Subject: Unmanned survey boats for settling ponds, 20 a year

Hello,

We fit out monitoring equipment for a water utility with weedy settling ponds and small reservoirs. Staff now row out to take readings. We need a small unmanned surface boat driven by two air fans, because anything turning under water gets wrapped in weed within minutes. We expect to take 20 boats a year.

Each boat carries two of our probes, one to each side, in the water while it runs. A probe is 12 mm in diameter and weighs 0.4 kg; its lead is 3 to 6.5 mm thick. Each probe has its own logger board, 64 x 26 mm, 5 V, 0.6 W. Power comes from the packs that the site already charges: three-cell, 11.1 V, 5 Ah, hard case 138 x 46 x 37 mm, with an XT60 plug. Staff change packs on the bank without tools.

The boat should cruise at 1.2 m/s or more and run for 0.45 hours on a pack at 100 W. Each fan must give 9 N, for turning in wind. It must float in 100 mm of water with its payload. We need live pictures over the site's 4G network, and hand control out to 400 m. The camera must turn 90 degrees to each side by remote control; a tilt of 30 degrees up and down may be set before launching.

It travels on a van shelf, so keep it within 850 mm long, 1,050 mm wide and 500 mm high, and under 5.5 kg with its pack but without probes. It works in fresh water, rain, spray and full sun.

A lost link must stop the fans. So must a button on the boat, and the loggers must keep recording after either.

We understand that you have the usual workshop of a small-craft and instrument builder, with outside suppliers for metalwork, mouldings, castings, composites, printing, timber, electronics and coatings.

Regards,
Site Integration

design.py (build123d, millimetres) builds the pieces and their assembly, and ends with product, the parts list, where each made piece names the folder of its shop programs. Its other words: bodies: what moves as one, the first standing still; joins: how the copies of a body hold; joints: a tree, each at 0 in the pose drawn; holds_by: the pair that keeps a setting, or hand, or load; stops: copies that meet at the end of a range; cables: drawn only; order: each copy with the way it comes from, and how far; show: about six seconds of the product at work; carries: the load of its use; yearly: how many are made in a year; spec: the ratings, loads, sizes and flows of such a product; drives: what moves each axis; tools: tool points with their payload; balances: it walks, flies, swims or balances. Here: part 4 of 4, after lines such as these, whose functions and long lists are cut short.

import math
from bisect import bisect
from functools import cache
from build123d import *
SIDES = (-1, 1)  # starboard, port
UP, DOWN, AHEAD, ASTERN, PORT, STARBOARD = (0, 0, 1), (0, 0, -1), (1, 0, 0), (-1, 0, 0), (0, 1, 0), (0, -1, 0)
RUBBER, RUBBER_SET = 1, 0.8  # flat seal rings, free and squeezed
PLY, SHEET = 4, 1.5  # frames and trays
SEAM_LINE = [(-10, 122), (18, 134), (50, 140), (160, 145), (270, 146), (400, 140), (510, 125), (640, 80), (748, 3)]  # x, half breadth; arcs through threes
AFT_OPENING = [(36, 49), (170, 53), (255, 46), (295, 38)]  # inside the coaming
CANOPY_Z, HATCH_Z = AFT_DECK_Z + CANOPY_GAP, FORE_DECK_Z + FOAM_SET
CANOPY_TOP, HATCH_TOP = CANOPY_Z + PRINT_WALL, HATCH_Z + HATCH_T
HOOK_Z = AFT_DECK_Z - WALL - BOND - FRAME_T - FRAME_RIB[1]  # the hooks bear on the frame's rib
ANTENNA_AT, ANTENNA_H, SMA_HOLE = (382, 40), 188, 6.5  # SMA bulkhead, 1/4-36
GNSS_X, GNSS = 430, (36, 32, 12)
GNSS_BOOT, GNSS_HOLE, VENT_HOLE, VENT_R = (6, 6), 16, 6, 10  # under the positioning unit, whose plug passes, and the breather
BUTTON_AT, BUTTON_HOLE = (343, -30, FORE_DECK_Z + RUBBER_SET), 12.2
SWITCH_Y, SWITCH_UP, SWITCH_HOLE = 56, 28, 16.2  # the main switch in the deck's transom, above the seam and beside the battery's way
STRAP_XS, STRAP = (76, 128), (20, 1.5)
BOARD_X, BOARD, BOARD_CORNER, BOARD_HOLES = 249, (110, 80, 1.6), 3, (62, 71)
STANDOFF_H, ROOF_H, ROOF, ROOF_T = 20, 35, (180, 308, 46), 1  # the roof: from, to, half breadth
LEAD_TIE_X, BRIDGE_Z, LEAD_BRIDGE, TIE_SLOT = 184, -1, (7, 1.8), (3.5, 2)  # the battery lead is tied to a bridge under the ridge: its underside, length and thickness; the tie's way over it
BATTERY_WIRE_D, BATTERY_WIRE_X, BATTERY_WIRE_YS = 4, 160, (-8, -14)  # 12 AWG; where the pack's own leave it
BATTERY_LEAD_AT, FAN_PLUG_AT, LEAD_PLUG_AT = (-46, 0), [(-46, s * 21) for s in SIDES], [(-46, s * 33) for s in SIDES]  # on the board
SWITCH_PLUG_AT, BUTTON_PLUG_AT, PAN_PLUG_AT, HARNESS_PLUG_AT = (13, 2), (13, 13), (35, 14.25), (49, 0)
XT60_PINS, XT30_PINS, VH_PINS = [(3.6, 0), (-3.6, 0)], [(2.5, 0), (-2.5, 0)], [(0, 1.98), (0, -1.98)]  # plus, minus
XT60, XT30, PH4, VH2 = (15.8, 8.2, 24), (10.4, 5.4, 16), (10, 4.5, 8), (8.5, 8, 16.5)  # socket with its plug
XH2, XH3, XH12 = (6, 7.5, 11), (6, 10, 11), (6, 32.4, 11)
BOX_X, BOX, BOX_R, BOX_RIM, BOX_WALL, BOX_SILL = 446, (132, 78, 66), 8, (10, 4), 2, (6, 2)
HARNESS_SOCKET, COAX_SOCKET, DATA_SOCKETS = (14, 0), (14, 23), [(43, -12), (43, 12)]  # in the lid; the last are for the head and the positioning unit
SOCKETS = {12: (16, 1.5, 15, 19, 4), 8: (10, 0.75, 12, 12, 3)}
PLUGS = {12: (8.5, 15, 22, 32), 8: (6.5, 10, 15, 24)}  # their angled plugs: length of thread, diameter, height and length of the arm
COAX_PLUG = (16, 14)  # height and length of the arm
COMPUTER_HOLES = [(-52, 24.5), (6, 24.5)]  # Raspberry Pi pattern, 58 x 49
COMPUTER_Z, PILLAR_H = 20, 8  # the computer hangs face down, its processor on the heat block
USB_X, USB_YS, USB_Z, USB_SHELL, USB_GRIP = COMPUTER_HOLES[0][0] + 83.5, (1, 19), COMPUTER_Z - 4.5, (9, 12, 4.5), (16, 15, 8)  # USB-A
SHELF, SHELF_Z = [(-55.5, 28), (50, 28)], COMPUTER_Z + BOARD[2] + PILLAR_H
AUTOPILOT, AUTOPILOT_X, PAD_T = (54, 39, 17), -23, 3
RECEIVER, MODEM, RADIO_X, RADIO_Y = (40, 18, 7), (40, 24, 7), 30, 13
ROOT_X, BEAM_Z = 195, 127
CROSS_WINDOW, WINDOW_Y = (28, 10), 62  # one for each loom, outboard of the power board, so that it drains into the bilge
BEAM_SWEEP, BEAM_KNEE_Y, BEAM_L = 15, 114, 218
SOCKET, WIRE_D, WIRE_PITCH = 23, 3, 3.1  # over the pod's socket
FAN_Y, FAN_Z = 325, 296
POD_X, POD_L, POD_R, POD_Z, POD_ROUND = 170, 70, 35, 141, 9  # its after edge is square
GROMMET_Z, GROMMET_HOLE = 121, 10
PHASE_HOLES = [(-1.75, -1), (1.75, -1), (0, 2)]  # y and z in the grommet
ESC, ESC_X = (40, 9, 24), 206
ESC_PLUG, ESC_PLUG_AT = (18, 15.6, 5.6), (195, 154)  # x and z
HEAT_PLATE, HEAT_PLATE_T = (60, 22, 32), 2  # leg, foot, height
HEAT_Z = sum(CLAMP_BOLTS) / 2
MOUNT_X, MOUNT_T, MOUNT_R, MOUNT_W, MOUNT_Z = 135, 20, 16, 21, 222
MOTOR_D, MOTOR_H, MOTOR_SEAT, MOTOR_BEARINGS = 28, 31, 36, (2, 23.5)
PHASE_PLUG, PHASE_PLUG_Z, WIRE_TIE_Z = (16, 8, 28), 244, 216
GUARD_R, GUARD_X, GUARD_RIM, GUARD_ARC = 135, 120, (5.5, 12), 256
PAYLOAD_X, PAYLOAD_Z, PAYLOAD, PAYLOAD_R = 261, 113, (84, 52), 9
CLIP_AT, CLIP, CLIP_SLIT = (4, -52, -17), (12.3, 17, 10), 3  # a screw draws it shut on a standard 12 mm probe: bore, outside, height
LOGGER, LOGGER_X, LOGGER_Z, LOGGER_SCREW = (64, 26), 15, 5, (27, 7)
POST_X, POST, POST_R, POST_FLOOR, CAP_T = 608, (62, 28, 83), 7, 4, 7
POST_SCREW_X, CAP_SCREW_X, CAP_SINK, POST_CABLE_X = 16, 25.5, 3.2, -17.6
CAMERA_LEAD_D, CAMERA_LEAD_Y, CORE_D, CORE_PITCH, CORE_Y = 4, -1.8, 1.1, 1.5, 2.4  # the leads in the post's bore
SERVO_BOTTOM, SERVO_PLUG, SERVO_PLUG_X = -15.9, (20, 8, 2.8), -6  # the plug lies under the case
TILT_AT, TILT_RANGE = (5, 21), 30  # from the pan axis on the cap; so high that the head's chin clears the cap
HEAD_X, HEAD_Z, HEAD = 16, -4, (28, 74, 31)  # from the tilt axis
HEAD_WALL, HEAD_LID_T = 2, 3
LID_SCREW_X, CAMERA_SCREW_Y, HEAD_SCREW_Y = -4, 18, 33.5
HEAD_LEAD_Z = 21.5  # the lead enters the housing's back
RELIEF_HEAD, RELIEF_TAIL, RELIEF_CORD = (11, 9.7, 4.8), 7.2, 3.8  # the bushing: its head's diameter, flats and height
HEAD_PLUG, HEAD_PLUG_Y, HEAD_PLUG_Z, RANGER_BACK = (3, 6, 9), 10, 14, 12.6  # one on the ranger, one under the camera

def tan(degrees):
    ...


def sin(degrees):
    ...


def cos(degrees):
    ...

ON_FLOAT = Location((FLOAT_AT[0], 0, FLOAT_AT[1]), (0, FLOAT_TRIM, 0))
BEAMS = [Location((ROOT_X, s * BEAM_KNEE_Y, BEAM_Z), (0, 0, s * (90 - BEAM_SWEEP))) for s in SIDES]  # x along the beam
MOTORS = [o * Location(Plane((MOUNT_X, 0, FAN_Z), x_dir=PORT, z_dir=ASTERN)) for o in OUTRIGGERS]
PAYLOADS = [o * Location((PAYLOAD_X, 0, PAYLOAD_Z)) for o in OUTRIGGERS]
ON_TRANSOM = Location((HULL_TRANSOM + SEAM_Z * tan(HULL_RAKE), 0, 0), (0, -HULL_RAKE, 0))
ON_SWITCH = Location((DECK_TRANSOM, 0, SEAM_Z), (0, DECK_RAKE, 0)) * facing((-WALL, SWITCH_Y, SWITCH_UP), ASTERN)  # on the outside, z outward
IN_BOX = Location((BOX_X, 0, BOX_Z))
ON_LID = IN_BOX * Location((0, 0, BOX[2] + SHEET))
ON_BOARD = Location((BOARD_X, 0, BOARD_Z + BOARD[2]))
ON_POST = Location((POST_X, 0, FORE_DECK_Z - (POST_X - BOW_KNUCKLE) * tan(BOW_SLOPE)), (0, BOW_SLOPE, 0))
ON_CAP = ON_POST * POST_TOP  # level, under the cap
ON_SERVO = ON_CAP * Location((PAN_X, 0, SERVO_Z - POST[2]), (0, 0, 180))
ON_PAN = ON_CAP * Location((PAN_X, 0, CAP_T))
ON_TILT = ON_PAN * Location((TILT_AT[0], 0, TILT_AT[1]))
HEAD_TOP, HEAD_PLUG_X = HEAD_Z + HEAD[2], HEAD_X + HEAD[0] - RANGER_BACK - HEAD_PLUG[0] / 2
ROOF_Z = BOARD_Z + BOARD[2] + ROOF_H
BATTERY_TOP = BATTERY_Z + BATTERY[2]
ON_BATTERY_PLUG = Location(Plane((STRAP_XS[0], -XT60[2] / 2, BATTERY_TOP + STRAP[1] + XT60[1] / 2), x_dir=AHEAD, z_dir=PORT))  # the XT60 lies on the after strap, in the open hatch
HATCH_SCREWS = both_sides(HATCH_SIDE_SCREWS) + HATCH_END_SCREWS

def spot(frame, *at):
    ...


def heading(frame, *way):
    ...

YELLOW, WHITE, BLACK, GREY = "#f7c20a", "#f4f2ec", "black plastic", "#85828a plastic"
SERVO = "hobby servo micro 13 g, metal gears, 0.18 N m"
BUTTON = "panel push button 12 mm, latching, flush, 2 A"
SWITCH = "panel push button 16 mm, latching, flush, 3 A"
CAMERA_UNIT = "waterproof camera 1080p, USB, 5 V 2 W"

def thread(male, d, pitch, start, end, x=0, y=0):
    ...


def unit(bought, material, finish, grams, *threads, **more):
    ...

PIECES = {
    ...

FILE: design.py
    "Shelf pillar": unit("male-female hexagon standoff M2.5 x 8 + 6, 5 across flats, brass", "brass", "brass", 1.4, thread(True, 2.5, 0.45, -0.7, -6), thread(False, 2.5, 0.45, PILLAR_H, PILLAR_H - 6)),
    "Roof pillar": unit("male-female hexagon standoff M3 x 35 + 6, 5.5 across flats, nylon", "pa66", "natural white nylon", 1, thread(True, 3, 0.5, -0.7, -6), thread(False, 3, 0.5, ROOF_H, ROOF_H - 6)),
    "Autopilot": unit("autopilot, 32 bit, 8 pulse outputs, with inertial unit, 5 V 1.5 W", "ABS", "#2b2b2e plastic", 40),
    "Receiver": unit("radio control receiver 2.4 GHz with failsafe, 5 V 0.2 W", "ABS", BLACK, 9),
    "Data radio": unit("4G LTE modem for video and telemetry, USB, 50 Mbit/s up, 5 V 2 W", "ABS", "#444a55 plastic", 12),
    "Positioning unit": unit("GNSS receiver with compass, sealed, self-adhesive, 5 V 0.3 W", "ABS", BLACK, 24),
    "Vent patch": unit("self-adhesive breather membrane 42 x 42, IP67", "polyester fabric", "#a9a3b8 fabric", 1),
    "Antenna": unit("rod antenna 188 mm, SMA plug", "TPE", BLACK, 19, thread(False, 6.35, 0.706, 0, 8)),
    "Antenna socket": unit("SMA bulkhead jack 1/4-36, sealed", "brass", "brass", 3, thread(True, 6.35, 0.706, 0, 11)),
    "Socket seal": unit("flat rubber ring 6.35 x 9.5 x 1", "rubber EPDM", "black rubber", 0.1),
    "Socket nut": unit("SMA bulkhead nut 1/4-36", "brass", "brass", 0.4, thread(False, 6.35, 0.706, 0, 2)),
    "Stop button body": unit(BUTTON, "stainless steel 304", "stainless steel", 5, thread(True, 12, 0.75, 0, -12)),
    "Stop button": unit(BUTTON, "stainless steel 304", "stainless steel", 0.8),
    "Button seal": unit("flat rubber ring 12 x 14 x 1", "rubber EPDM", "black rubber", 0.1),
    "Stop button nut": unit("panel nut M12 x 0.75", "brass", "nickel", 1.1, thread(False, 12, 0.75, 0, 3)),
    "Main switch body": unit(SWITCH, "stainless steel 304", "stainless steel", 13.7, thread(True, 16, 1, 0, -15)),
    "Main switch": unit(SWITCH, "stainless steel 304", "stainless steel", 2.3),
    "Switch seal": unit("flat rubber ring 16 x 18 x 1", "rubber EPDM", "black rubber", 0.1),
    "Main switch nut": unit("panel nut M16 x 1", "brass", "nickel", 2.4, thread(False, 16, 1, 0, 3)),
    "Logger": unit("wireless water-quality logger board 64 x 26, 5 V 0.6 W", "FR4", "#1f7a3c plastic", 18),
    "Pan servo case": unit(SERVO, "pa6, glass-filled", BLACK, 12.7),
    "Pan servo output": unit(SERVO, "brass", "brass", 0.7, thread(False, 2, 0.4, 13.8, 9.8)),
    "Servo horn": unit("servo horn, two arms, 21-tooth spline 4.8", "acetal", "white plastic", 0.3),
    "Ranger": unit("ultrasonic ranger with two sealed transducers, board coated, 5 V 0.1 W", "FR4", BLACK, 14),
    "Camera body": unit(CAMERA_UNIT, "PC", BLACK, 42, *[thread(False, 3, 0.5, 0, 6, LID_SCREW_X, s * CAMERA_SCREW_Y) for s in SIDES]),
    "Camera face": unit(CAMERA_UNIT, "aluminium", "aluminium", 10),
}


def named(name, count=1, side=None):
    """The copies of a piece; with side (0 starboard, 1 port), the count that belong to that side."""
    return [f"{name}-{k + 1 + count * (side or 0)}" for k in range(count)]


def joined(how, host, *guests):
    return [[guest, host, how] for some in guests for guest in ([some] if isinstance(some, str) else some)]


HANDS = ("Starboard", "Port")
# Plastics and plywood are bonded with acrylic adhesive, tubes and studs with epoxy, the aft tray, the box's floor and the post with polyurethane sealant;
# the fore tray, the heat block and the heat plates lie in heat-conducting adhesive.
# Motor, guard, pod and horn screws go in with medium thread locker, which has no join of its own
JOINS = [
    *joined("glue", "Hull-1", "Deck-1", "Lower collar-1", "Rubbing strip-1", "Transom doubler-1", "Aft floor-1", named("Frame", 2), "Fore tray-1", "Bulkhead-1"),
    *joined("press", "Hull-1", "Drain bung-1"),  # a twentieth oversize, and its barb stands behind the skin
    *joined("glue", "Deck-1", "Upper collar-1", "Aft hatch frame-1", "Fore hatch frame-1", named("Saddle backing", 2), "Post backing-1", "Post-1", "Canopy gasket-1", "Hatch gasket-1"),
    *joined("glue", "Aft tray-1", "Aft floor-1", named("Frame", 2), named("Battery stop", 2)),
    *joined("glue", "Battery stop-1", "Battery pad-1"),
    *joined("glue", "Bow foam-1", "Bulkhead-1", "Bow foam-2"),
    *joined("press", "Aft tray-1", named("Board standoff", 4)),
    *joined("press", "Fore tray-1", named("Tray nut", 2)),
    *joined("press", "Post backing-1", named("Post nut", 2)),
    *joined("tie", "Battery-1", named("Battery strap", 2)),
    *joined("rests", "Battery strap-1", "Battery plug-1"),  # between its four stiff wires
    *joined("tie", "Lead tie-1", "Board roof-1"),
    *joined("solder", "Power board-1", named("Fan plug", 2), named("Lead plug", 2), "Pan plug-1", "Switch plug-1", "Button plug-1", "Harness plug-1"),
    *joined("press", "Electronics box-1", named("Lid insert", 6)),
    *joined("press", "Box floor-1", named("Computer standoff", 4)),
    *joined("glue", "Box floor-1", "Electronics box-1", "Heat block-1"),
    *joined("press", "Computer-1", named("USB plug", 2)),
    *joined("glue", "Heat block-1", "Gap pad-1"),
    *joined("glue", "Shelf-1", "Damping pad-1", "Receiver-1", "Data radio-1"),
    *joined("glue", "Damping pad-1", "Autopilot-1"),
    *joined("press", "Aft hatch frame-1", named("Canopy insert", 4)),
    *joined("press", "Fore hatch frame-1", named("Hatch insert", len(HATCH_SCREWS))),
    *joined("press", "Wing-1", named("Wing insert", 2)),
    *joined("glue", "Canopy-1", "Glazing-1"),
    *joined("glue", "Fore hatch-1", "Positioning unit-1", "Vent patch-1", named("Hatch spacer", len(HATCH_SCREWS))),
    *joined("glue", "Cross tube-1", named("Window edging", 2)),
    *[[retainer, screw, "press"] for retainer, screw in zip(named("Screw retainer", 4), named("Canopy screw", 4))],
    *joined("press", "Post-1", named("Post insert", 2), "Post bush-1"),
    *joined("press", "Post cap-1", "Cap bush-1"),
    *joined("glue", "Post-1", "Post backing-1"),  # the spigot is bedded in sealant with the foot
    *joined("glue", "Post cap-1", "Pan bearing outer ring-1"),
    *joined("glue", "Yoke-1", "Pan bearing inner ring-1"),
    *joined("press", "Pan servo output-1", "Servo horn-1"),
    *joined("glue", "Pan servo case-1", "Servo plug-1"),
    *joined("glue", "Ranger-1", "Head housing-1"),
    *joined("snap", "Head housing-1", "Head bush-1"),
    *joined("solder", "Ranger-1", "Head plug-1"),
    *joined("press", "Camera body-1", "Head plug-2"),
]
for k, hand in enumerate(HANDS):
    n = k + 1
    JOINS += [
        *joined("glue", "Cross tube-1", f"Saddle backing-{n}"),
        *joined("glue", f"{hand} saddle-1", f"Beam-{n}", named("Saddle screw", 2, k)),
        *joined("glue", f"Beam-{n}", f"{hand} pod-1"),
        *joined("press", f"{hand} pod-1", named("Pod insert", 4, k), named("Payload insert", 2, k)),
        *joined("snap", f"Pod plate-{n}", f"Grommet-{n}"),
        *joined("glue", f"Heat plate-{n}", f"Speed controller-{n}", f"Pod plate-{n}"),
        *joined("solder", f"Speed controller-{n}", f"Controller plug-{n}"),
        *joined("glue", f"Arm-{n}", f"Arm plug-{n}"),
        *joined("tie", f"Cable tie-{n}", f"Motor mount-{n}", f"Phase plug-{n}"),
        *joined("tie", f"Wire tie-{n}", f"Arm-{n}"),
        *joined("press", f"Payload gland-{n}", f"Gland plug-{n}"),  # the gland's seal grips its pin
        *joined("press", f"Probe gland-{n}", f"Gland plug-{n + 2}"),
        *joined("glue", f"Float deck-{n}", f"Float hull-{n}", f"Float foam-{n}", f"Float bumper-{n}", f"Float cabin-{n}"),
        *joined("glue", f"Float cabin-{n}", named("Long pane", 2, k), named("Short pane", 2, k)),
    ]


# ---- Order of assembly
def put(copies, way=UP, travel=40):
    return {"put": [copies] if isinstance(copies, str) else copies, "from": list(way), "travel": travel}


def first(*copies):
    return {"put": list(copies)}


def group(name, *stages):
    return {"group": name, "steps": list(stages)}


MAST_UP, MAST_DOWN, SWITCH_OUT = heading(ON_POST, *UP), heading(ON_POST, *DOWN), heading(ON_SWITCH, *UP)
# The cross tube is centred to 1 mm while its adhesive cures.
# Every lead is made and tested beforehand. An outrigger's loom is drawn from the pod through beam and cross tube, small plugs first;
# the head's lead goes up the post and into the head before the bushes close round it. The order has no steps for leads
ORDER = [
    first("Hull-1"),
    {"put": ["Transom doubler-1"], "path": [[12, 0, 1], [0, 0, 110]]},
    put("Drain bung-1", heading(ON_TRANSOM, *ASTERN), 30),
    group("aft frames", first("Aft tray-1"), put(named("Board standoff", 4), DOWN, 15), put(["Aft floor-1", *named("Frame", 2)], DOWN, 70), put(named("Battery stop", 2), UP, 10), put("Battery pad-1", AHEAD, 10)),
    put("@aft frames", UP, 100),
    group("fore tray", first("Fore tray-1"), put(named("Tray nut", 2), DOWN, 10)),
    put("@fore tray", UP, 100),
    group("bulkhead", first("Bulkhead-1"), put("Bow foam-1", AHEAD, 10), put("Bow foam-2", AHEAD, 10)),
    put("@bulkhead", UP, 100),
    group("aft hatch frame", first("Aft hatch frame-1"), put(named("Canopy insert", 4), UP, 10)),
    group("fore hatch frame", first("Fore hatch frame-1"), put(named("Hatch insert", len(HATCH_SCREWS)), UP, 10)),
    group("post backing", first("Post backing-1"), put(named("Post nut", 2), MAST_DOWN, 10)),
    group("deck", first("Deck-1"), put("@aft hatch frame", DOWN, 70), put("@fore hatch frame", DOWN, 70), put(named("Saddle backing", 2), DOWN, 60), put("@post backing", MAST_DOWN, 60), put("Button seal-1", UP, 10), put(["Stop button body-1", "Stop button-1"], UP, 30), put("Stop button nut-1", DOWN, 60)),
    group("wired deck", first("@deck"), put("Switch seal-1", SWITCH_OUT, 10), put(["Main switch body-1", "Main switch-1"], SWITCH_OUT, 40), {"put": ["Main switch nut-1"], "path": [SWITCH_OUT * -35, [0, 0, -50]]}),
    put("@wired deck", UP, 40),
    put("Upper collar-1", UP, 70),
    put("Lower collar-1", DOWN, 100),
    put("Rubbing strip-1", UP, 70),
    put("Cross tube-1", PORT, 260),
    *[{"put": [f"Window edging-{k + 1}"], "path": [[0, 0, -20], [-50, -s * WINDOW_Y, 0], [0, 0, 70]]} for k, s in enumerate(SIDES)],
    {"put": named("Saddle O-ring", 2), "in_place": "opened"},  # greased, and stretched over the tube's ends
]
for k, (s, hand) in enumerate(zip(SIDES, HANDS)):
    n, out, along = k + 1, (0, s, 0), heading(BEAMS[k], *AHEAD)
    ORDER += [
        group(f"pod {n}", first(f"{hand} pod-1"), put(named("Pod insert", 4, k), ASTERN, 10), put(named("Payload insert", 2, k), AHEAD, 10)),
        group(f"outrigger {n}", first(f"{hand} saddle-1"), put(named("Saddle screw", 2, k), out, 60), put(f"Beam-{n}", along, 50), put(f"@pod {n}", along, 80)),
        put(f"@outrigger {n}", out, 80),
        *[{"put": named(name, 2, k), "path": [[0, -s * 55, 0], [0, 0, 40]]} for name in ("Saddle washer", "Saddle nut")],
        group(f"tube {n}", first(f"Arm-{n}"), put(f"Arm plug-{n}", UP, 50)),
        group(
            f"arm {n}",
            first(f"Motor mount-{n}"),
            put([f"Motor base-{n}", f"Motor stator-{n}", *named("Motor bearing outer ring", 2, k), *named("Motor bearing inner ring", 2, k), f"Motor bell-{n}"], ASTERN, 20),
            put(named("Motor screw", 4, k), AHEAD, 30),
            put(f"@tube {n}", DOWN, 60),
            put(named("Mount bolt", 2, k), AHEAD, 35),
            put(named("Mount washer", 2, k), ASTERN, 20),
            put(named("Mount nut", 2, k), ASTERN, 20),
            put(f"Root block-{n}", AHEAD, 20),
            put(f"Root cap-{n}", ASTERN, 20),
            put(named("Root bolt", 2, k), ASTERN, 60),
            put(f"Pod plate-{n}", AHEAD, 20),
            {"put": [f"Grommet-{n}"], "from": ASTERN, "travel": 50},
            put(f"Heat plate-{n}", AHEAD, 20),
            put(named("Root washer", 2, k), AHEAD, 70),
            put(named("Root nut", 2, k), AHEAD, 70),
            put(f"Speed controller-{n}", out, 40),
            put(f"Controller plug-{n}", out, 40),
            put(f"Phase plug-{n}", (0, -s, 0), 20),
            {"put": [f"Cable tie-{n}", f"Wire tie-{n}"], "in_place": "tied"},
        ),
        put(f"Pod gasket-{n}", ASTERN, 10),
        put(f"@arm {n}", ASTERN, 80),
        put(named("Pod screw", 4, k), ASTERN, 60),
        group(f"cabin {n}", first(f"Float cabin-{n}"), *[put([f"Long pane-{2 * k + j + 1}", f"Short pane-{2 * k + j + 1}"], (0, way, 0), 10) for j, way in enumerate(SIDES)], put(named("Float nut", 2, k), PORT, 15)),
        group(f"float {n}", first(f"Float deck-{n}"), put(f"Float foam-{n}", heading(ON_FLOAT, *DOWN), 40), put(f"Float hull-{n}", heading(ON_FLOAT, *DOWN), 20), put(f"Float bumper-{n}", heading(ON_FLOAT, *ASTERN), 15), put(f"@cabin {n}", heading(ON_FLOAT, *UP), 15)),
        put(f"@float {n}", DOWN, 30),
        put(named("Float bolt", 2, k), STARBOARD, 60),
        group(
            f"payload {n}",
            first(f"{hand} payload back-1"),
            put(f"Clamp nut-{n}", out, 10),
            put(f"Clamp washer-{n}", (0, -s, 0), 10),
            put(f"Clamp screw-{n}", (0, -s, 0), 25),
            *[{"put": [f"Payload gland nut-{n + j}"], "path": [[0.5, 0, 0], [0, s * (j - 1) * 10, 0], [30, 0, 0]]} for j in (0, 2)],
            put([f"Payload gland-{n}", f"Probe gland-{n}"], ASTERN, 15),
            put([f"Gland plug-{n}", f"Gland plug-{n + 2}"], ASTERN, 15),
            {"put": [f"Payload O-ring-{n}"], "in_place": "opened"},  # the ring is stretched over the spigot
        ),
        put(f"Lead O-ring-{n}", AHEAD, 10),
        put(f"@payload {n}", AHEAD, 40),
        put(named("Payload washer", 2, k), AHEAD, 40),
        put(named("Payload screw", 2, k), AHEAD, 40),
        put(f"Logger-{n}", AHEAD, 30),
        put(named("Logger screw", 2, k), AHEAD, 30),
        put(f"Payload cover-{n}", AHEAD, 30),
        *[put(f"Cover screw-{2 * k + j + 1}", (0, way, 0), 20) for j, way in enumerate(SIDES)],
        put(f"Guard-{n}", AHEAD, 60),
        put(named("Guard washer", 4, k), AHEAD, 20),
        put(named("Guard screw", 4, k), AHEAD, 20),
        put(f"{hand} propeller-1", ASTERN, 40),
        put(f"Spinner nut-{n}", ASTERN, 20),
    ]
ORDER += [
    group("post", first("Post-1"), put(named("Post insert", 2), UP, 10), put("Post bush-1", MAST_DOWN, 15)),
    put("@post", MAST_UP, 20),
    put(named("Post washer", 2), MAST_UP, 100),
    put(named("Post screw", 2), MAST_UP, 100),
    group("servo", first("Pan servo case-1", "Pan servo output-1"), put("Servo horn-1", UP, 10), put("Servo plug-1", DOWN, 10)),
    group("pan", first("Post cap-1"), put("Cap bush-1", UP, 10), put(["Pan bearing outer ring-1", "Pan bearing inner ring-1"], UP, 10), put("@servo", DOWN, 20), put(named("Servo screw", 2), DOWN, 30), put("Yoke-1", UP, 20), put("Horn screw-1", UP, 45)),
    put("@pan", UP, 50),
    put(named("Cap screw", 2), UP, 20),
    group("camera", first("Head lid-1"), put(["Camera body-1", "Camera face-1"], UP, 10), put(named("Camera screw", 2), DOWN, 15), put("Head plug-2", DOWN, 10)),
    group("head", first("Head housing-1"), {"put": ["Ranger-1"], "path": [[-4, 0, 0], [0, 0, 30]]}, put("Head plug-1", UP, 15), put("Head bush-1", ASTERN, 15), put("@camera", UP, 10), put(named("Head screw", 2), UP, 35)),
    put("@head", UP, 30),
    put(named("Friction washer", 2), UP, 50),
    *[put(f"Tilt washer-{k + 1}", (0, s, 0), 40) for k, s in enumerate(SIDES)],
    put("Tilt screw-1", STARBOARD, 50),
    put("Tilt nut-1", PORT, 40),
    group("power board", first("Power board-1"), put([*named("Fan plug", 2), *named("Lead plug", 2), "Pan plug-1", "Switch plug-1", "Button plug-1", "Harness plug-1"], UP, 10)),
    {"put": ["@power board"], "path": [[0, 0, 30], [-130, 0, 0], [0, 0, 100]]},
    put(named("Roof pillar", 4), UP, 110),
    {"put": ["Board roof-1"], "path": [[0, 0, 5], [-135, 0, 0], [0, 0, 80]]},
    {"put": ["Lead tie-1"], "in_place": "tied"},
    put(named("Board screw", 4), UP, 80),
    group("box walls", first("Electronics box-1"), put(named("Lid insert", 6), UP, 10)),
    group("shelf", first("Shelf-1"), put("Damping pad-1", UP, 10), put("Autopilot-1", UP, 10), put(["Receiver-1", "Data radio-1"], UP, 10)),
    group("box lid", first("Box lid-1"), put(["Harness socket-1", *named("Data socket", 2)], UP, 20), put(["Harness socket nut-1", *named("Data socket nut", 2)], DOWN, 20), put(named("Socket seal", 2, 1), DOWN, 10), put(named("Antenna socket", 2, 1), DOWN, 20), put(named("Socket nut", 2, 1), UP, 15)),
    group(
        "box",  # built, closed and leak-tested on the bench
        first("Box floor-1"),
        put(named("Computer standoff", 4), DOWN, 25),
        put("Heat block-1", UP, 25),
        put("Gap pad-1", UP, 10),
        put("@box walls", UP, 30),
        {"put": ["Computer-1"], "path": [[0, 0, 20], [8, 0, 0], [0, 0, 50]]},
        {"put": named("USB plug", 2), "path": [[USB_SHELL[0] + 1, 0, 0], [0, 0, 22], [-12, 0, 0], [0, 0, 40]]},
        put(named("Shelf pillar", 4), UP, 60),
        {"put": ["@shelf"], "path": [[0, 0, 2], [2.7, 0, 0], [0, 0, 50]]},
        put(named("Shelf screw", 4), UP, 50),
        put("Box O-ring-1", UP, 10),
        put("@box lid", UP, 20),
        put(named("Lid screw", 6), UP, 20),
    ),
    put("@box", UP, 130),
    put(named("Box screw", 2), UP, 130),
    put("Battery-1", UP, 130),
    {"put": named("Battery strap", 2), "in_place": "threaded"},
    put("Battery plug-1", UP, 100),
    put("Hatch gasket-1", UP, 10),
    group("fore hatch", first("Fore hatch-1"), put(named("Hatch spacer", len(HATCH_SCREWS)), DOWN, 10), put(named("Socket seal", 2), DOWN, 10), put(named("Antenna socket", 2), DOWN, 20), put(named("Socket nut", 2), UP, 15), put(named("Antenna", 2), UP, 15), put(["Positioning unit-1", "Vent patch-1"], UP, 10)),
    put(["Box plug-1", *named("Data plug", 2), *named("Coax plug", 2)], UP, 70),  # while the hatch lies on the deck, on its slack leads
    put("@fore hatch", UP, 30),
    put(named("Hatch screw", len(HATCH_SCREWS)), UP, 20),
    put("Canopy gasket-1", UP, 10),
    group("wing", first("Wing-1"), put(named("Wing insert", 2), DOWN, 10)),
    group("canopy", first("Canopy-1"), put("Glazing-1", DOWN, 50), put("@wing", UP, 60), put(named("Wing screw", 2), DOWN, 15), put(named("Canopy screw", 4), UP, 20), put(named("Screw retainer", 4), DOWN, 15)),
    {"put": ["@canopy"], "turn": {"at": [AFT_OPENING[-1][0], 0, HOOK_Z], "axis": PORT, "angle": 3}, "path": [[-4.5, 0, 0], [0, 0, 30]]},
]


# ---- Wiring
def run(d, corners):
    """Points and directions along a wire of diameter d, whose corners are bent round at over three diameters."""
    corners, r = [Vector(c) for c in corners], 3.4 * d
    through = [(corners[0], (corners[1] - corners[0]).normalized())]
    for a, b, c in zip(corners, corners[1:], corners[2:]):
        come, go = (b - a).normalized(), (c - b).normalized()
        half = come.get_angle(go) / 2
        leg = max(r * tan(half), 2.5)
        middle = [(b + (go - come).normalized() * leg * tan(half / 2), (come + go).normalized())] if half > 20 else []
        through += [(b - come * leg, come), *middle, (b + go * leg, go)]
    through.append((corners[-1], (corners[-1] - corners[-2]).normalized()))
    return [(p, way) for k, (p, way) in enumerate(through) if k in (0, len(through) - 1) or (p - through[k - 1][0]).length > 1.5]


def cable(d, colour, corners, body="boat"):
    return {"d": d, "finish": f"{colour} rubber", "through": [[body, p, way] for p, way in run(d, corners)]}


def from_plug(at, height, rise, dx=0, dy=0):
    """Out of the top of a plug on the power board, straight up to the height rise."""
    foot = spot(ON_BOARD, at[0] + dx, at[1] + dy, height)
    return [foot, (foot.X, foot.Y, rise)]


def in_box(*points):
    return [spot(IN_BOX, *p) for p in points]


def out_of_plug(at, height, arm):
    """The end of an angled plug on the box's lid."""
    return spot(ON_LID, at[0] + arm, at[1], height)


LOOP_XS, LOOP_YS = (188, 228), (ESC_PLUG[2] / 2 - HEAT_PLATE_T, 22)  # slack in the pod: the arm comes off with its controller and is unplugged
LOOM_X, UNDER_ROOF = 1.6, ROOF_Z - 6  # in the tubes three wires lie aft of the axis and the payload lead before it
SLACK_X = 316  # the hatch's leads loop aft to here, so that it can be laid on the deck
# Drip loops beside the power board: y on the way down, z at the bottom, y on the way up, z under the roof
POWER_LOOP, SIGNAL_LOOP = (74, 52, 53, UNDER_ROOF), (77.5, 48.5, 49.5, 72)


def drip_loop(s, at, height, dx, loop):
    """From a plug on the power board out under the eaves, down below the board and up toward the cross tube."""
    down, bottom, up, top = loop
    start = from_plug(at, height, top, dx)
    return [*start, *[(start[0].X, s * y, z) for y, z in ((up, top), (up, bottom), (down, bottom), (down, bottom + 20))]]


def battery_wires(k, colour):
    """One pole, from the pack to the XT60 and on, uphill, to its tie and its pad; both are long enough to lift the plug out of the hatch."""
    dx, wide, tie_y = XT60_PINS[k][0], 28 + 5 * k, SIDES[k] * BATTERY_WIRE_D / 2
    ends = [spot(ON_BATTERY_PLUG, dx, 0, z) for z in (0, XT60[2])]
    bows = [[end, (end.X, s * wide, end.Z), (STRAP_XS[1] + 8 + 2 * k, s * wide, end.Z + rise)] for s, end, rise in zip(SIDES, ends, (10, 5))]
    pad, tie_z = spot(ON_BOARD, BATTERY_LEAD_AT[0] + dx, BATTERY_LEAD_AT[1], 0), ROOF_Z + BRIDGE_Z - BATTERY_WIRE_D / 2
    return [
        cable(BATTERY_WIRE_D, colour, [*bows[0], *[(BATTERY_WIRE_X, BATTERY_WIRE_YS[k], BATTERY_TOP + z) for z in (16, 0)]]),
        cable(BATTERY_WIRE_D, colour, [*bows[1], (LEAD_TIE_X - 16 + 2 * k, tie_y, tie_z), (pad.X, tie_y, tie_z), pad]),
    ]


def side_wires(k, s):
    """The loom of one outrigger, to its speed controller and its logger, and the phases to the motor."""
    here = lambda *points: [(x, s * (FAN_Y + y), z) for x, y, z in points]
    in_beam = lambda along, ahead, lift: spot(BEAMS[k], along, -s * ahead, lift)
    signal = lambda dx: drip_loop(s, LEAD_PLUG_AT[k], PH4[2], dx, SIGNAL_LOOP)
    power = lambda dx: drip_loop(s, FAN_PLUG_AT[k], XT30[2], dx, POWER_LOOP)
    wires = []
    for j, (d, colour, start) in enumerate([(2, "white", signal(-2)), (WIRE_D, "black", power(XT30_PINS[1][0])), (WIRE_D, "red", power(XT30_PINS[0][0]))]):
        lift, y = WIRE_PITCH * (j - 1), s * (WINDOW_Y + 7.5 - 3.8 * j)
        z, aft, top, turn = BEAM_Z + lift, LOOP_XS[0] + lift, ESC_PLUG_AT[1] - lift, in_beam(BEAM_L + 13, -LOOM_X, lift)
        slack = here((ESC_X + 8, LOOP_YS[1], z), (aft, LOOP_YS[1], z), (aft, LOOP_YS[1], top), (LOOP_XS[1], LOOP_YS[1], top), (LOOP_XS[1], LOOP_YS[0], top), (ESC_PLUG_AT[0] + ESC_PLUG[0] / 2, LOOP_YS[0], top))
        wires.append(cable(d, colour, [*start, (ROOT_X - LOOM_X, y, 102), (ROOT_X - LOOM_X, y, z), (ROOT_X - LOOM_X, s * BEAM_KNEE_Y, z), turn, (POD_X + POD_L - 8, turn.Y, z), *slack]))
    bend = in_beam(BEAM_L + 9, LOOM_X, 0)
    wires.append(cable(2.4, "grey", [*signal(2), *[(ROOT_X + LOOM_X, s * (WINDOW_Y + 6), z) for z in (102, BEAM_Z)], (ROOT_X + LOOM_X, s * BEAM_KNEE_Y, BEAM_Z), bend, (PAYLOAD_X + LOGGER_X - 6, bend.Y, BEAM_Z)]))
    plug_y, low = -(MOUNT_W + PHASE_PLUG[1]) / 2, HEAT_Z - ESC[2] / 2
    for j, (y, rise) in enumerate(PHASE_HOLES, -1):
        z, x = GROMMET_Z + rise, MOUNT_X + MOUNT_T / 2 + 4.5 * j
        loop, bow = 116 + 3.6 * j, -28 - 3.6 * j
        wires.append(cable(WIRE_D, "red", here((ESC_X - 10 - 4 * j, -6, low), (ESC_X - 10 - 4 * j, y, z), (loop, y, z), (loop, plug_y / 2, 156), (x, plug_y, 196), (x, plug_y, PHASE_PLUG_Z - PHASE_PLUG[2] / 2))))
        wires.append(cable(WIRE_D, "black", here((x, plug_y, PHASE_PLUG_Z + PHASE_PLUG[2] / 2), (x, plug_y, 263), (MOUNT_X - 2.5, bow, 279 + 3 * j), (MOUNT_X - 2.5, bow, FAN_Z + 3.2 * j), (MOUNT_X - 2.5, 1 - MOTOR_D / 2, FAN_Z + 3.2 * j))))
    return wires


def servo_core(colour, j):
    """One core from the servo to its plug, and on from there: in folds down the post, over the bulkhead and aft to the power board."""
    a, z, (near, far) = CORE_PITCH * j, SERVO_BOTTOM - SERVO_PLUG[2] / 2, (SERVO_PLUG_X - s * SERVO_PLUG[0] / 2 for s in SIDES)
    own = [spot(ON_SERVO, x, a, z + rise) for x, rise in ((6.1, 8), (11.5, 8), (11.5, 0), (near, 0))]
    folds = [spot(ON_POST, x, 7 - a, height) for x, height in ((23, 39), (-6, 38), (-6, 29), (16, 28), (16, 19))]
    in_post = [spot(ON_SERVO, far, a, z), spot(ON_SERVO, far - 9, a, z), *folds, spot(ON_POST, a, CORE_Y, 15), spot(ON_POST, a, CORE_Y, -15 - a)]
    return [cable(CORE_D, colour, own), cable(CORE_D, colour, [*in_post, (520, 32, 112 - a), (350, 32, 112 - a), (SLACK_X, PAN_PLUG_AT[1] + 2.5 * j, UNDER_ROOF), *from_plug(PAN_PLUG_AT, XH3[2], UNDER_ROOF, 0, 2.5 * j)[::-1]])]


def box_wires():
    """Inside the box: from the lid's sockets to the units, and between these."""
    (hx, hy), (cx, cy), ((ax, ay), (bx, by)) = HARNESS_SOCKET, COAX_SOCKET, DATA_SOCKETS
    lid, shelf = BOX[2] + SHEET, SHELF_Z + SHEET
    big, small, coax, radio = lid - SOCKETS[12][2], lid - SOCKETS[8][2], BOX[2] - RUBBER_SET - 12, shelf + MODEM[2]
    pilot, usb, riser = AUTOPILOT_X + AUTOPILOT[0] / 2, USB_X + USB_GRIP[0], BOX[0] / 2 - 7
    header = lambda x, z: [(x, -COMPUTER_HOLES[0][1] - 2.5, COMPUTER_Z - 5), (x, -35, COMPUTER_Z - 5), (x, -35, z)]
    return [
        cable(2, "grey", in_box((hx, hy + 3, big), (hx, hy + 3, 44), (pilot, hy + 3, 44))),  # 5 V, pulses, arming and voltage to the autopilot
        cable(2, "red", in_box(*header(-40, 41), (hx - 3, -35, 41), (hx - 3, hy - 3, 41), (hx - 3, hy - 3, big))),  # the computer's own 5 V
        cable(1.2, "grey", in_box(*header(-45, 44), (-45, -AUTOPILOT[1] / 2, 44))),  # serial link to the autopilot
        cable(2, "black", in_box((usb, USB_YS[0], USB_Z), (riser, USB_YS[0], USB_Z), (riser, ay, 45), (ax + 1.5, ay, 45), (ax + 1.5, ay, small))),  # USB to the head
        cable(2, "black", in_box((usb, USB_YS[1], USB_Z), (riser, USB_YS[1], USB_Z), (riser, RADIO_Y, radio - 3.5), (RADIO_X + MODEM[0] / 2, RADIO_Y, radio - 3.5))),  # USB to the modem
        cable(1.2, "grey", in_box((ax - 1.5, ay, small), (ax - 1.5, ay, 48), (pilot, ay, 48))),  # ranger
        cable(2, "black", in_box((bx, by, small), (bx, by, 47), (pilot, by, 47))),  # positioning unit
        cable(3, "grey", in_box((RADIO_X, -7, radio), (RADIO_X, -7, 49), (pilot, -7, 49))),  # receiver, three cores
        *[cable(1.2, "black", in_box((cx, s * cy, coax), (cx, s * cy, 45), (RADIO_X + 6, s * 18, 45), (RADIO_X + 6, s * 18, radio))) for s in SIDES],
    ]


def hatch_lead(d, start, top, end):
    """Down from the fore hatch, aft in a loop, and forward to its plug."""
    return cable(d, "black", [start, (*start[:2], top), (SLACK_X, start[1] + 0.3 * (end.Y - start[1]), top), (SLACK_X, end.Y, top - 7 * d), (BOX_X - BOX[0] / 2, end.Y, end.Z), end])


POST_FOOT = [spot(ON_CAP, POST_CABLE_X, 0, -39), spot(ON_POST, 0, CAMERA_LEAD_Y, 14), spot(ON_POST, 0, CAMERA_LEAD_Y, -22)]
HEAD_END, HARNESS_END = out_of_plug(DATA_SOCKETS[0], *PLUGS[8][2:]), out_of_plug(HARNESS_SOCKET, PLUGS[12][2], -PLUGS[12][3])
JACKET_X, CAMERA_LOOP = HEAD_X + RELIEF_TAIL + 1, [(-16, 56, -80), (-30, 42, -10), (-24, 24, 50)]  # where its jacket ends in the head; x, z and lean of its loop over the post

CAMERA_LEAD = cable(CAMERA_LEAD_D, "black", [spot(ON_CAP, POST_CABLE_X, 0, CAP_T + 2), *POST_FOOT, HEAD_END + Vector(30, 0, 0), HEAD_END])
CAMERA_LEAD["through"][:0] = [*[["head", spot(ON_TILT, x, 0, HEAD_LEAD_Z), ASTERN] for x in (JACKET_X, HEAD_X - RELIEF_HEAD[2])], *[["boat", spot(ON_CAP, x, 0, z), heading(ON_CAP, sin(a), 0, -cos(a))] for x, z, a in CAMERA_LOOP]]
HEAD_PLUGS = [(HEAD_PLUG_X, -HEAD_PLUG_Y, HEAD_PLUG_Z), (HEAD_X + HEAD[0] / 2 + LID_SCREW_X, HEAD_PLUG_Y, HEAD_TOP + HEAD_LID_T + 2 - HEAD_PLUG[2])]
CABLES = [
    *battery_wires(0, "red"),
    *battery_wires(1, "black"),
    *side_wires(0, -1),
    *side_wires(1, 1),
    cable(5, "grey", [*from_plug(HARNESS_PLUG_AT, XH12[2], UNDER_ROOF + 4), (338, 0, UNDER_ROOF - 2), (368, 0, HARNESS_END.Z), HARNESS_END]),
    cable(3, "black", [Vector(BUTTON_AT) + Vector(0, 0, -23), (*BUTTON_AT[:2], UNDER_ROOF), (BOARD_X + 40, BUTTON_AT[1] / 2, UNDER_ROOF), *from_plug(BUTTON_PLUG_AT, XH2[2], UNDER_ROOF)[::-1]]),
    cable(3, "red", [spot(ON_SWITCH, 0, 0, z) for z in (RUBBER_SET - 33, -48)] + [(90, SWITCH_Y, 100), (210, SWITCH_Y, 100), (225, SWITCH_Y, 58), (BOARD_X, SWITCH_Y, 58), (BOARD_X, SWITCH_Y, UNDER_ROOF), (BOARD_X, 20, UNDER_ROOF), *from_plug(SWITCH_PLUG_AT, VH2[2], UNDER_ROOF)[::-1]]),
    hatch_lead(3.5, (GNSS_X, 0, HATCH_TOP - GNSS_BOOT[1]), 121, out_of_plug(DATA_SOCKETS[1], PLUGS[8][2], -PLUGS[8][3])),
    *[hatch_lead(3, (ANTENNA_AT[0], s * ANTENNA_AT[1], HATCH_Z - RUBBER_SET - 12), 109, out_of_plug((COAX_SOCKET[0], s * COAX_SOCKET[1]), COAX_PLUG[0], -COAX_PLUG[1])) for s in SIDES],
    CAMERA_LEAD,
    *[core for j, colour in zip((-1, 0, 1), ("orange", "red", "brown")) for core in servo_core(colour, j)],
    *box_wires(),
    *[cable(1.2, "grey", [spot(ON_TILT, *p) for p in [(JACKET_X, s * 0.7, HEAD_LEAD_Z), (JACKET_X + 5, s * 0.7, HEAD_LEAD_Z), (JACKET_X + 5, s * 0.7, 6), (x, y, 6), (x, y, z)]], "head") for s, (x, y, z) in zip(SIDES, HEAD_PLUGS)],
]

# 900 KV gives 0.0106 N m an ampere: 14 A at 8,000 rpm and 9 N of thrust, 18 A at most.
# Either fan may give its 9 N in a turn. The autopilot's mixer holds both together to 10 N ahead (cruising takes 6):
# the high thrust line then trims her from 2 degrees bow up to 2 down, and the stem stays 15 mm or more clear with the full payload.
FAN = {"rated": 0.15, "peak": 0.19, "speed": 48000, "brake": False}
product = {
    "name": "Twin-fan trimaran survey boat",
    "yearly": 20,
    "pieces": PIECES,
    "bodies": {
        "boat": ["Hull-1"],
        **{f"{hand.lower()} rotor": [f"Motor bell-{k + 1}", *named("Motor bearing inner ring", 2, k), f"{hand} propeller-1", f"Spinner nut-{k + 1}"] for k, hand in enumerate(HANDS)},
        "yoke": ["Yoke-1", "Pan servo output-1", "Servo horn-1", "Pan bearing inner ring-1", "Horn screw-1", *named("Friction washer", 2), *named("Tilt washer", 2), "Tilt screw-1", "Tilt nut-1"],
        "head": ["Head housing-1", "Head bush-1", "Ranger-1", *named("Head plug", 2), "Head lid-1", *named("Head screw", 2), "Camera body-1", "Camera face-1", *named("Camera screw", 2)],
        "button": ["Stop button-1"],
        "switch": ["Main switch-1"],
    },
    "joins": JOINS,
    "joints": [
        *[{"name": f"{hand.lower()} fan", "type": "hinge", "on": "boat", "moves": f"{hand.lower()} rotor", "at": MOTORS[k].position, "axis": AHEAD} for k, hand in enumerate(HANDS)],
        {"name": "pan", "type": "hinge", "on": "boat", "moves": "yoke", "at": ON_PAN.position, "axis": UP, "range": [-90, 90]},
        {"name": "tilt", "type": "hinge", "on": "yoke", "moves": "head", "at": ON_TILT.position, "axis": PORT, "range": [-TILT_RANGE, TILT_RANGE], "holds_by": ["Friction washer-1", "Head housing-1"]},
        {"name": "stop", "type": "slide", "on": "boat", "moves": "button", "at": BUTTON_AT, "axis": DOWN, "range": [0, 1.5], "holds_by": ["Stop button body-1", "Stop button-1"]},
        {"name": "power", "type": "slide", "on": "boat", "moves": "switch", "at": ON_SWITCH.position, "axis": -SWITCH_OUT, "range": [0, 2.5], "holds_by": ["Main switch body-1", "Main switch-1"]},
    ],
    "stops": [{"joint": "tilt", "at": s * TILT_RANGE, "between": ["Head housing-1", "Yoke-1"]} for s in SIDES],
    "drives": [
        *[{"joint": f"{hand.lower()} fan", "by": [f"Motor stator-{k + 1}", f"Motor bell-{k + 1}"], **FAN} for k, hand in enumerate(HANDS)],
        {"joint": "pan", "by": ["Pan servo case-1", "Pan servo output-1"], "rated": 0.06, "peak": 0.18, "speed": 300, "brake": False},
    ],
    "tools": [{"on": f"{hand} payload back-1", "at": spot(PAYLOADS[k], CLIP_AT[0], SIDES[k] * CLIP_AT[1], CLIP_AT[2] + CLIP[2]), "payload_kg": 0.4} for k, hand in enumerate(HANDS)],
    "carries": [{"on": [f"{hand} payload back-1"], "newtons": 4} for hand in HANDS],
    "balances": True,  # it swims; ashore it rests on its keel and one float
    # Battery rail, 11.1 V, 39 A at most: pack with 60 A protection, 12 AWG leads, an XT60 in the battery bay, and a flying lead that is tied to the roof and soldered into the power board. The pack is charged ashore.
    # Two motor rails, 11.1 V, 18 A each: a 25 A fuse in a 30 A holder, a 30 A relay and an XT30, 16 AWG wires through cross tube and beam to the 30 A controller, three phases to the motor.
    # Switched rail, 11.1 V, 2.2 A at most: its own 5 A fuse and the main switch in the transom. It feeds all converters and both relay coils, so with the switch off nothing runs.
    # Computer rail, 5 V, 2 A of 3: its own converter and two cores of the harness, to the computer; by USB on to the modem, and to camera and ranger.
    # Control rail, 5 V, 0.7 A of 2: by the harness to the autopilot, and from it to receiver and positioning unit.
    # Payload rail, 5 V, 0.25 A: from the control rail through a resettable fuse and a lead in each beam to the loggers, which run on while the fans are cut.
    # Servo rail, 5 V, 0.8 A of 1: a converter behind the stop button, and a lead to the pan servo.
    # Head: one high-flex eight-core lead, gripped by a bush in the post's cap and by one in the head, brings the camera's USB to the computer and the ranger's signals to the autopilot.
    # Probes: the user's payload. A 12 mm probe is clamped at each orange box; their leads take the place of the pins in its two glands
    # Signals: the autopilot's pulses reach both controllers and the servo by the harness, the power board and a lead each; it reads the battery's voltage from a divider on the board.
    # Stop: the deck button cuts both relay coils and the servo's rail; a stop command or a lost link drops the relays by a transistor. Radios and loggers stay alive.
    # The fans have no brakes and no encoders; the servo has its own potentiometer. The head's tilt is set by hand before launching.
    "cables": CABLES,
    "order": ORDER,
    "show": [
        {"move": {"starboard fan": 1080, "port fan": -1080, "pan": 60}, "seconds": 1.5, "steady": True},
        {"move": {"starboard fan": 2520, "port fan": -2520, "pan": -60}, "seconds": 2, "steady": True},
        {"move": {"starboard fan": 3600, "port fan": -2160, "pan": 0}, "seconds": 1.5, "steady": True},
        {"move": {"starboard fan": 4320, "port fan": -2880}, "seconds": 1, "steady": True},
    ],
    "spec": {
        "grams": 4200,
        "size": [SEAM_LINE[-1][0] - SEAM_LINE[0][0], 2 * (FAN_Y + GUARD_R), FAN_Z + GUARD_R],
        "volts": 11.1,
        "watts": 100,  # cruising; 370 at full thrust
        "run_hours": 0.45,
        "loads": [{"on": f"Motor bell-{k + 1}", "newtons": 9, "way": AHEAD, "at": spot(MOTORS[k], 0, 0, MOTOR_SEAT)} for k in (0, 1)],
    },
}
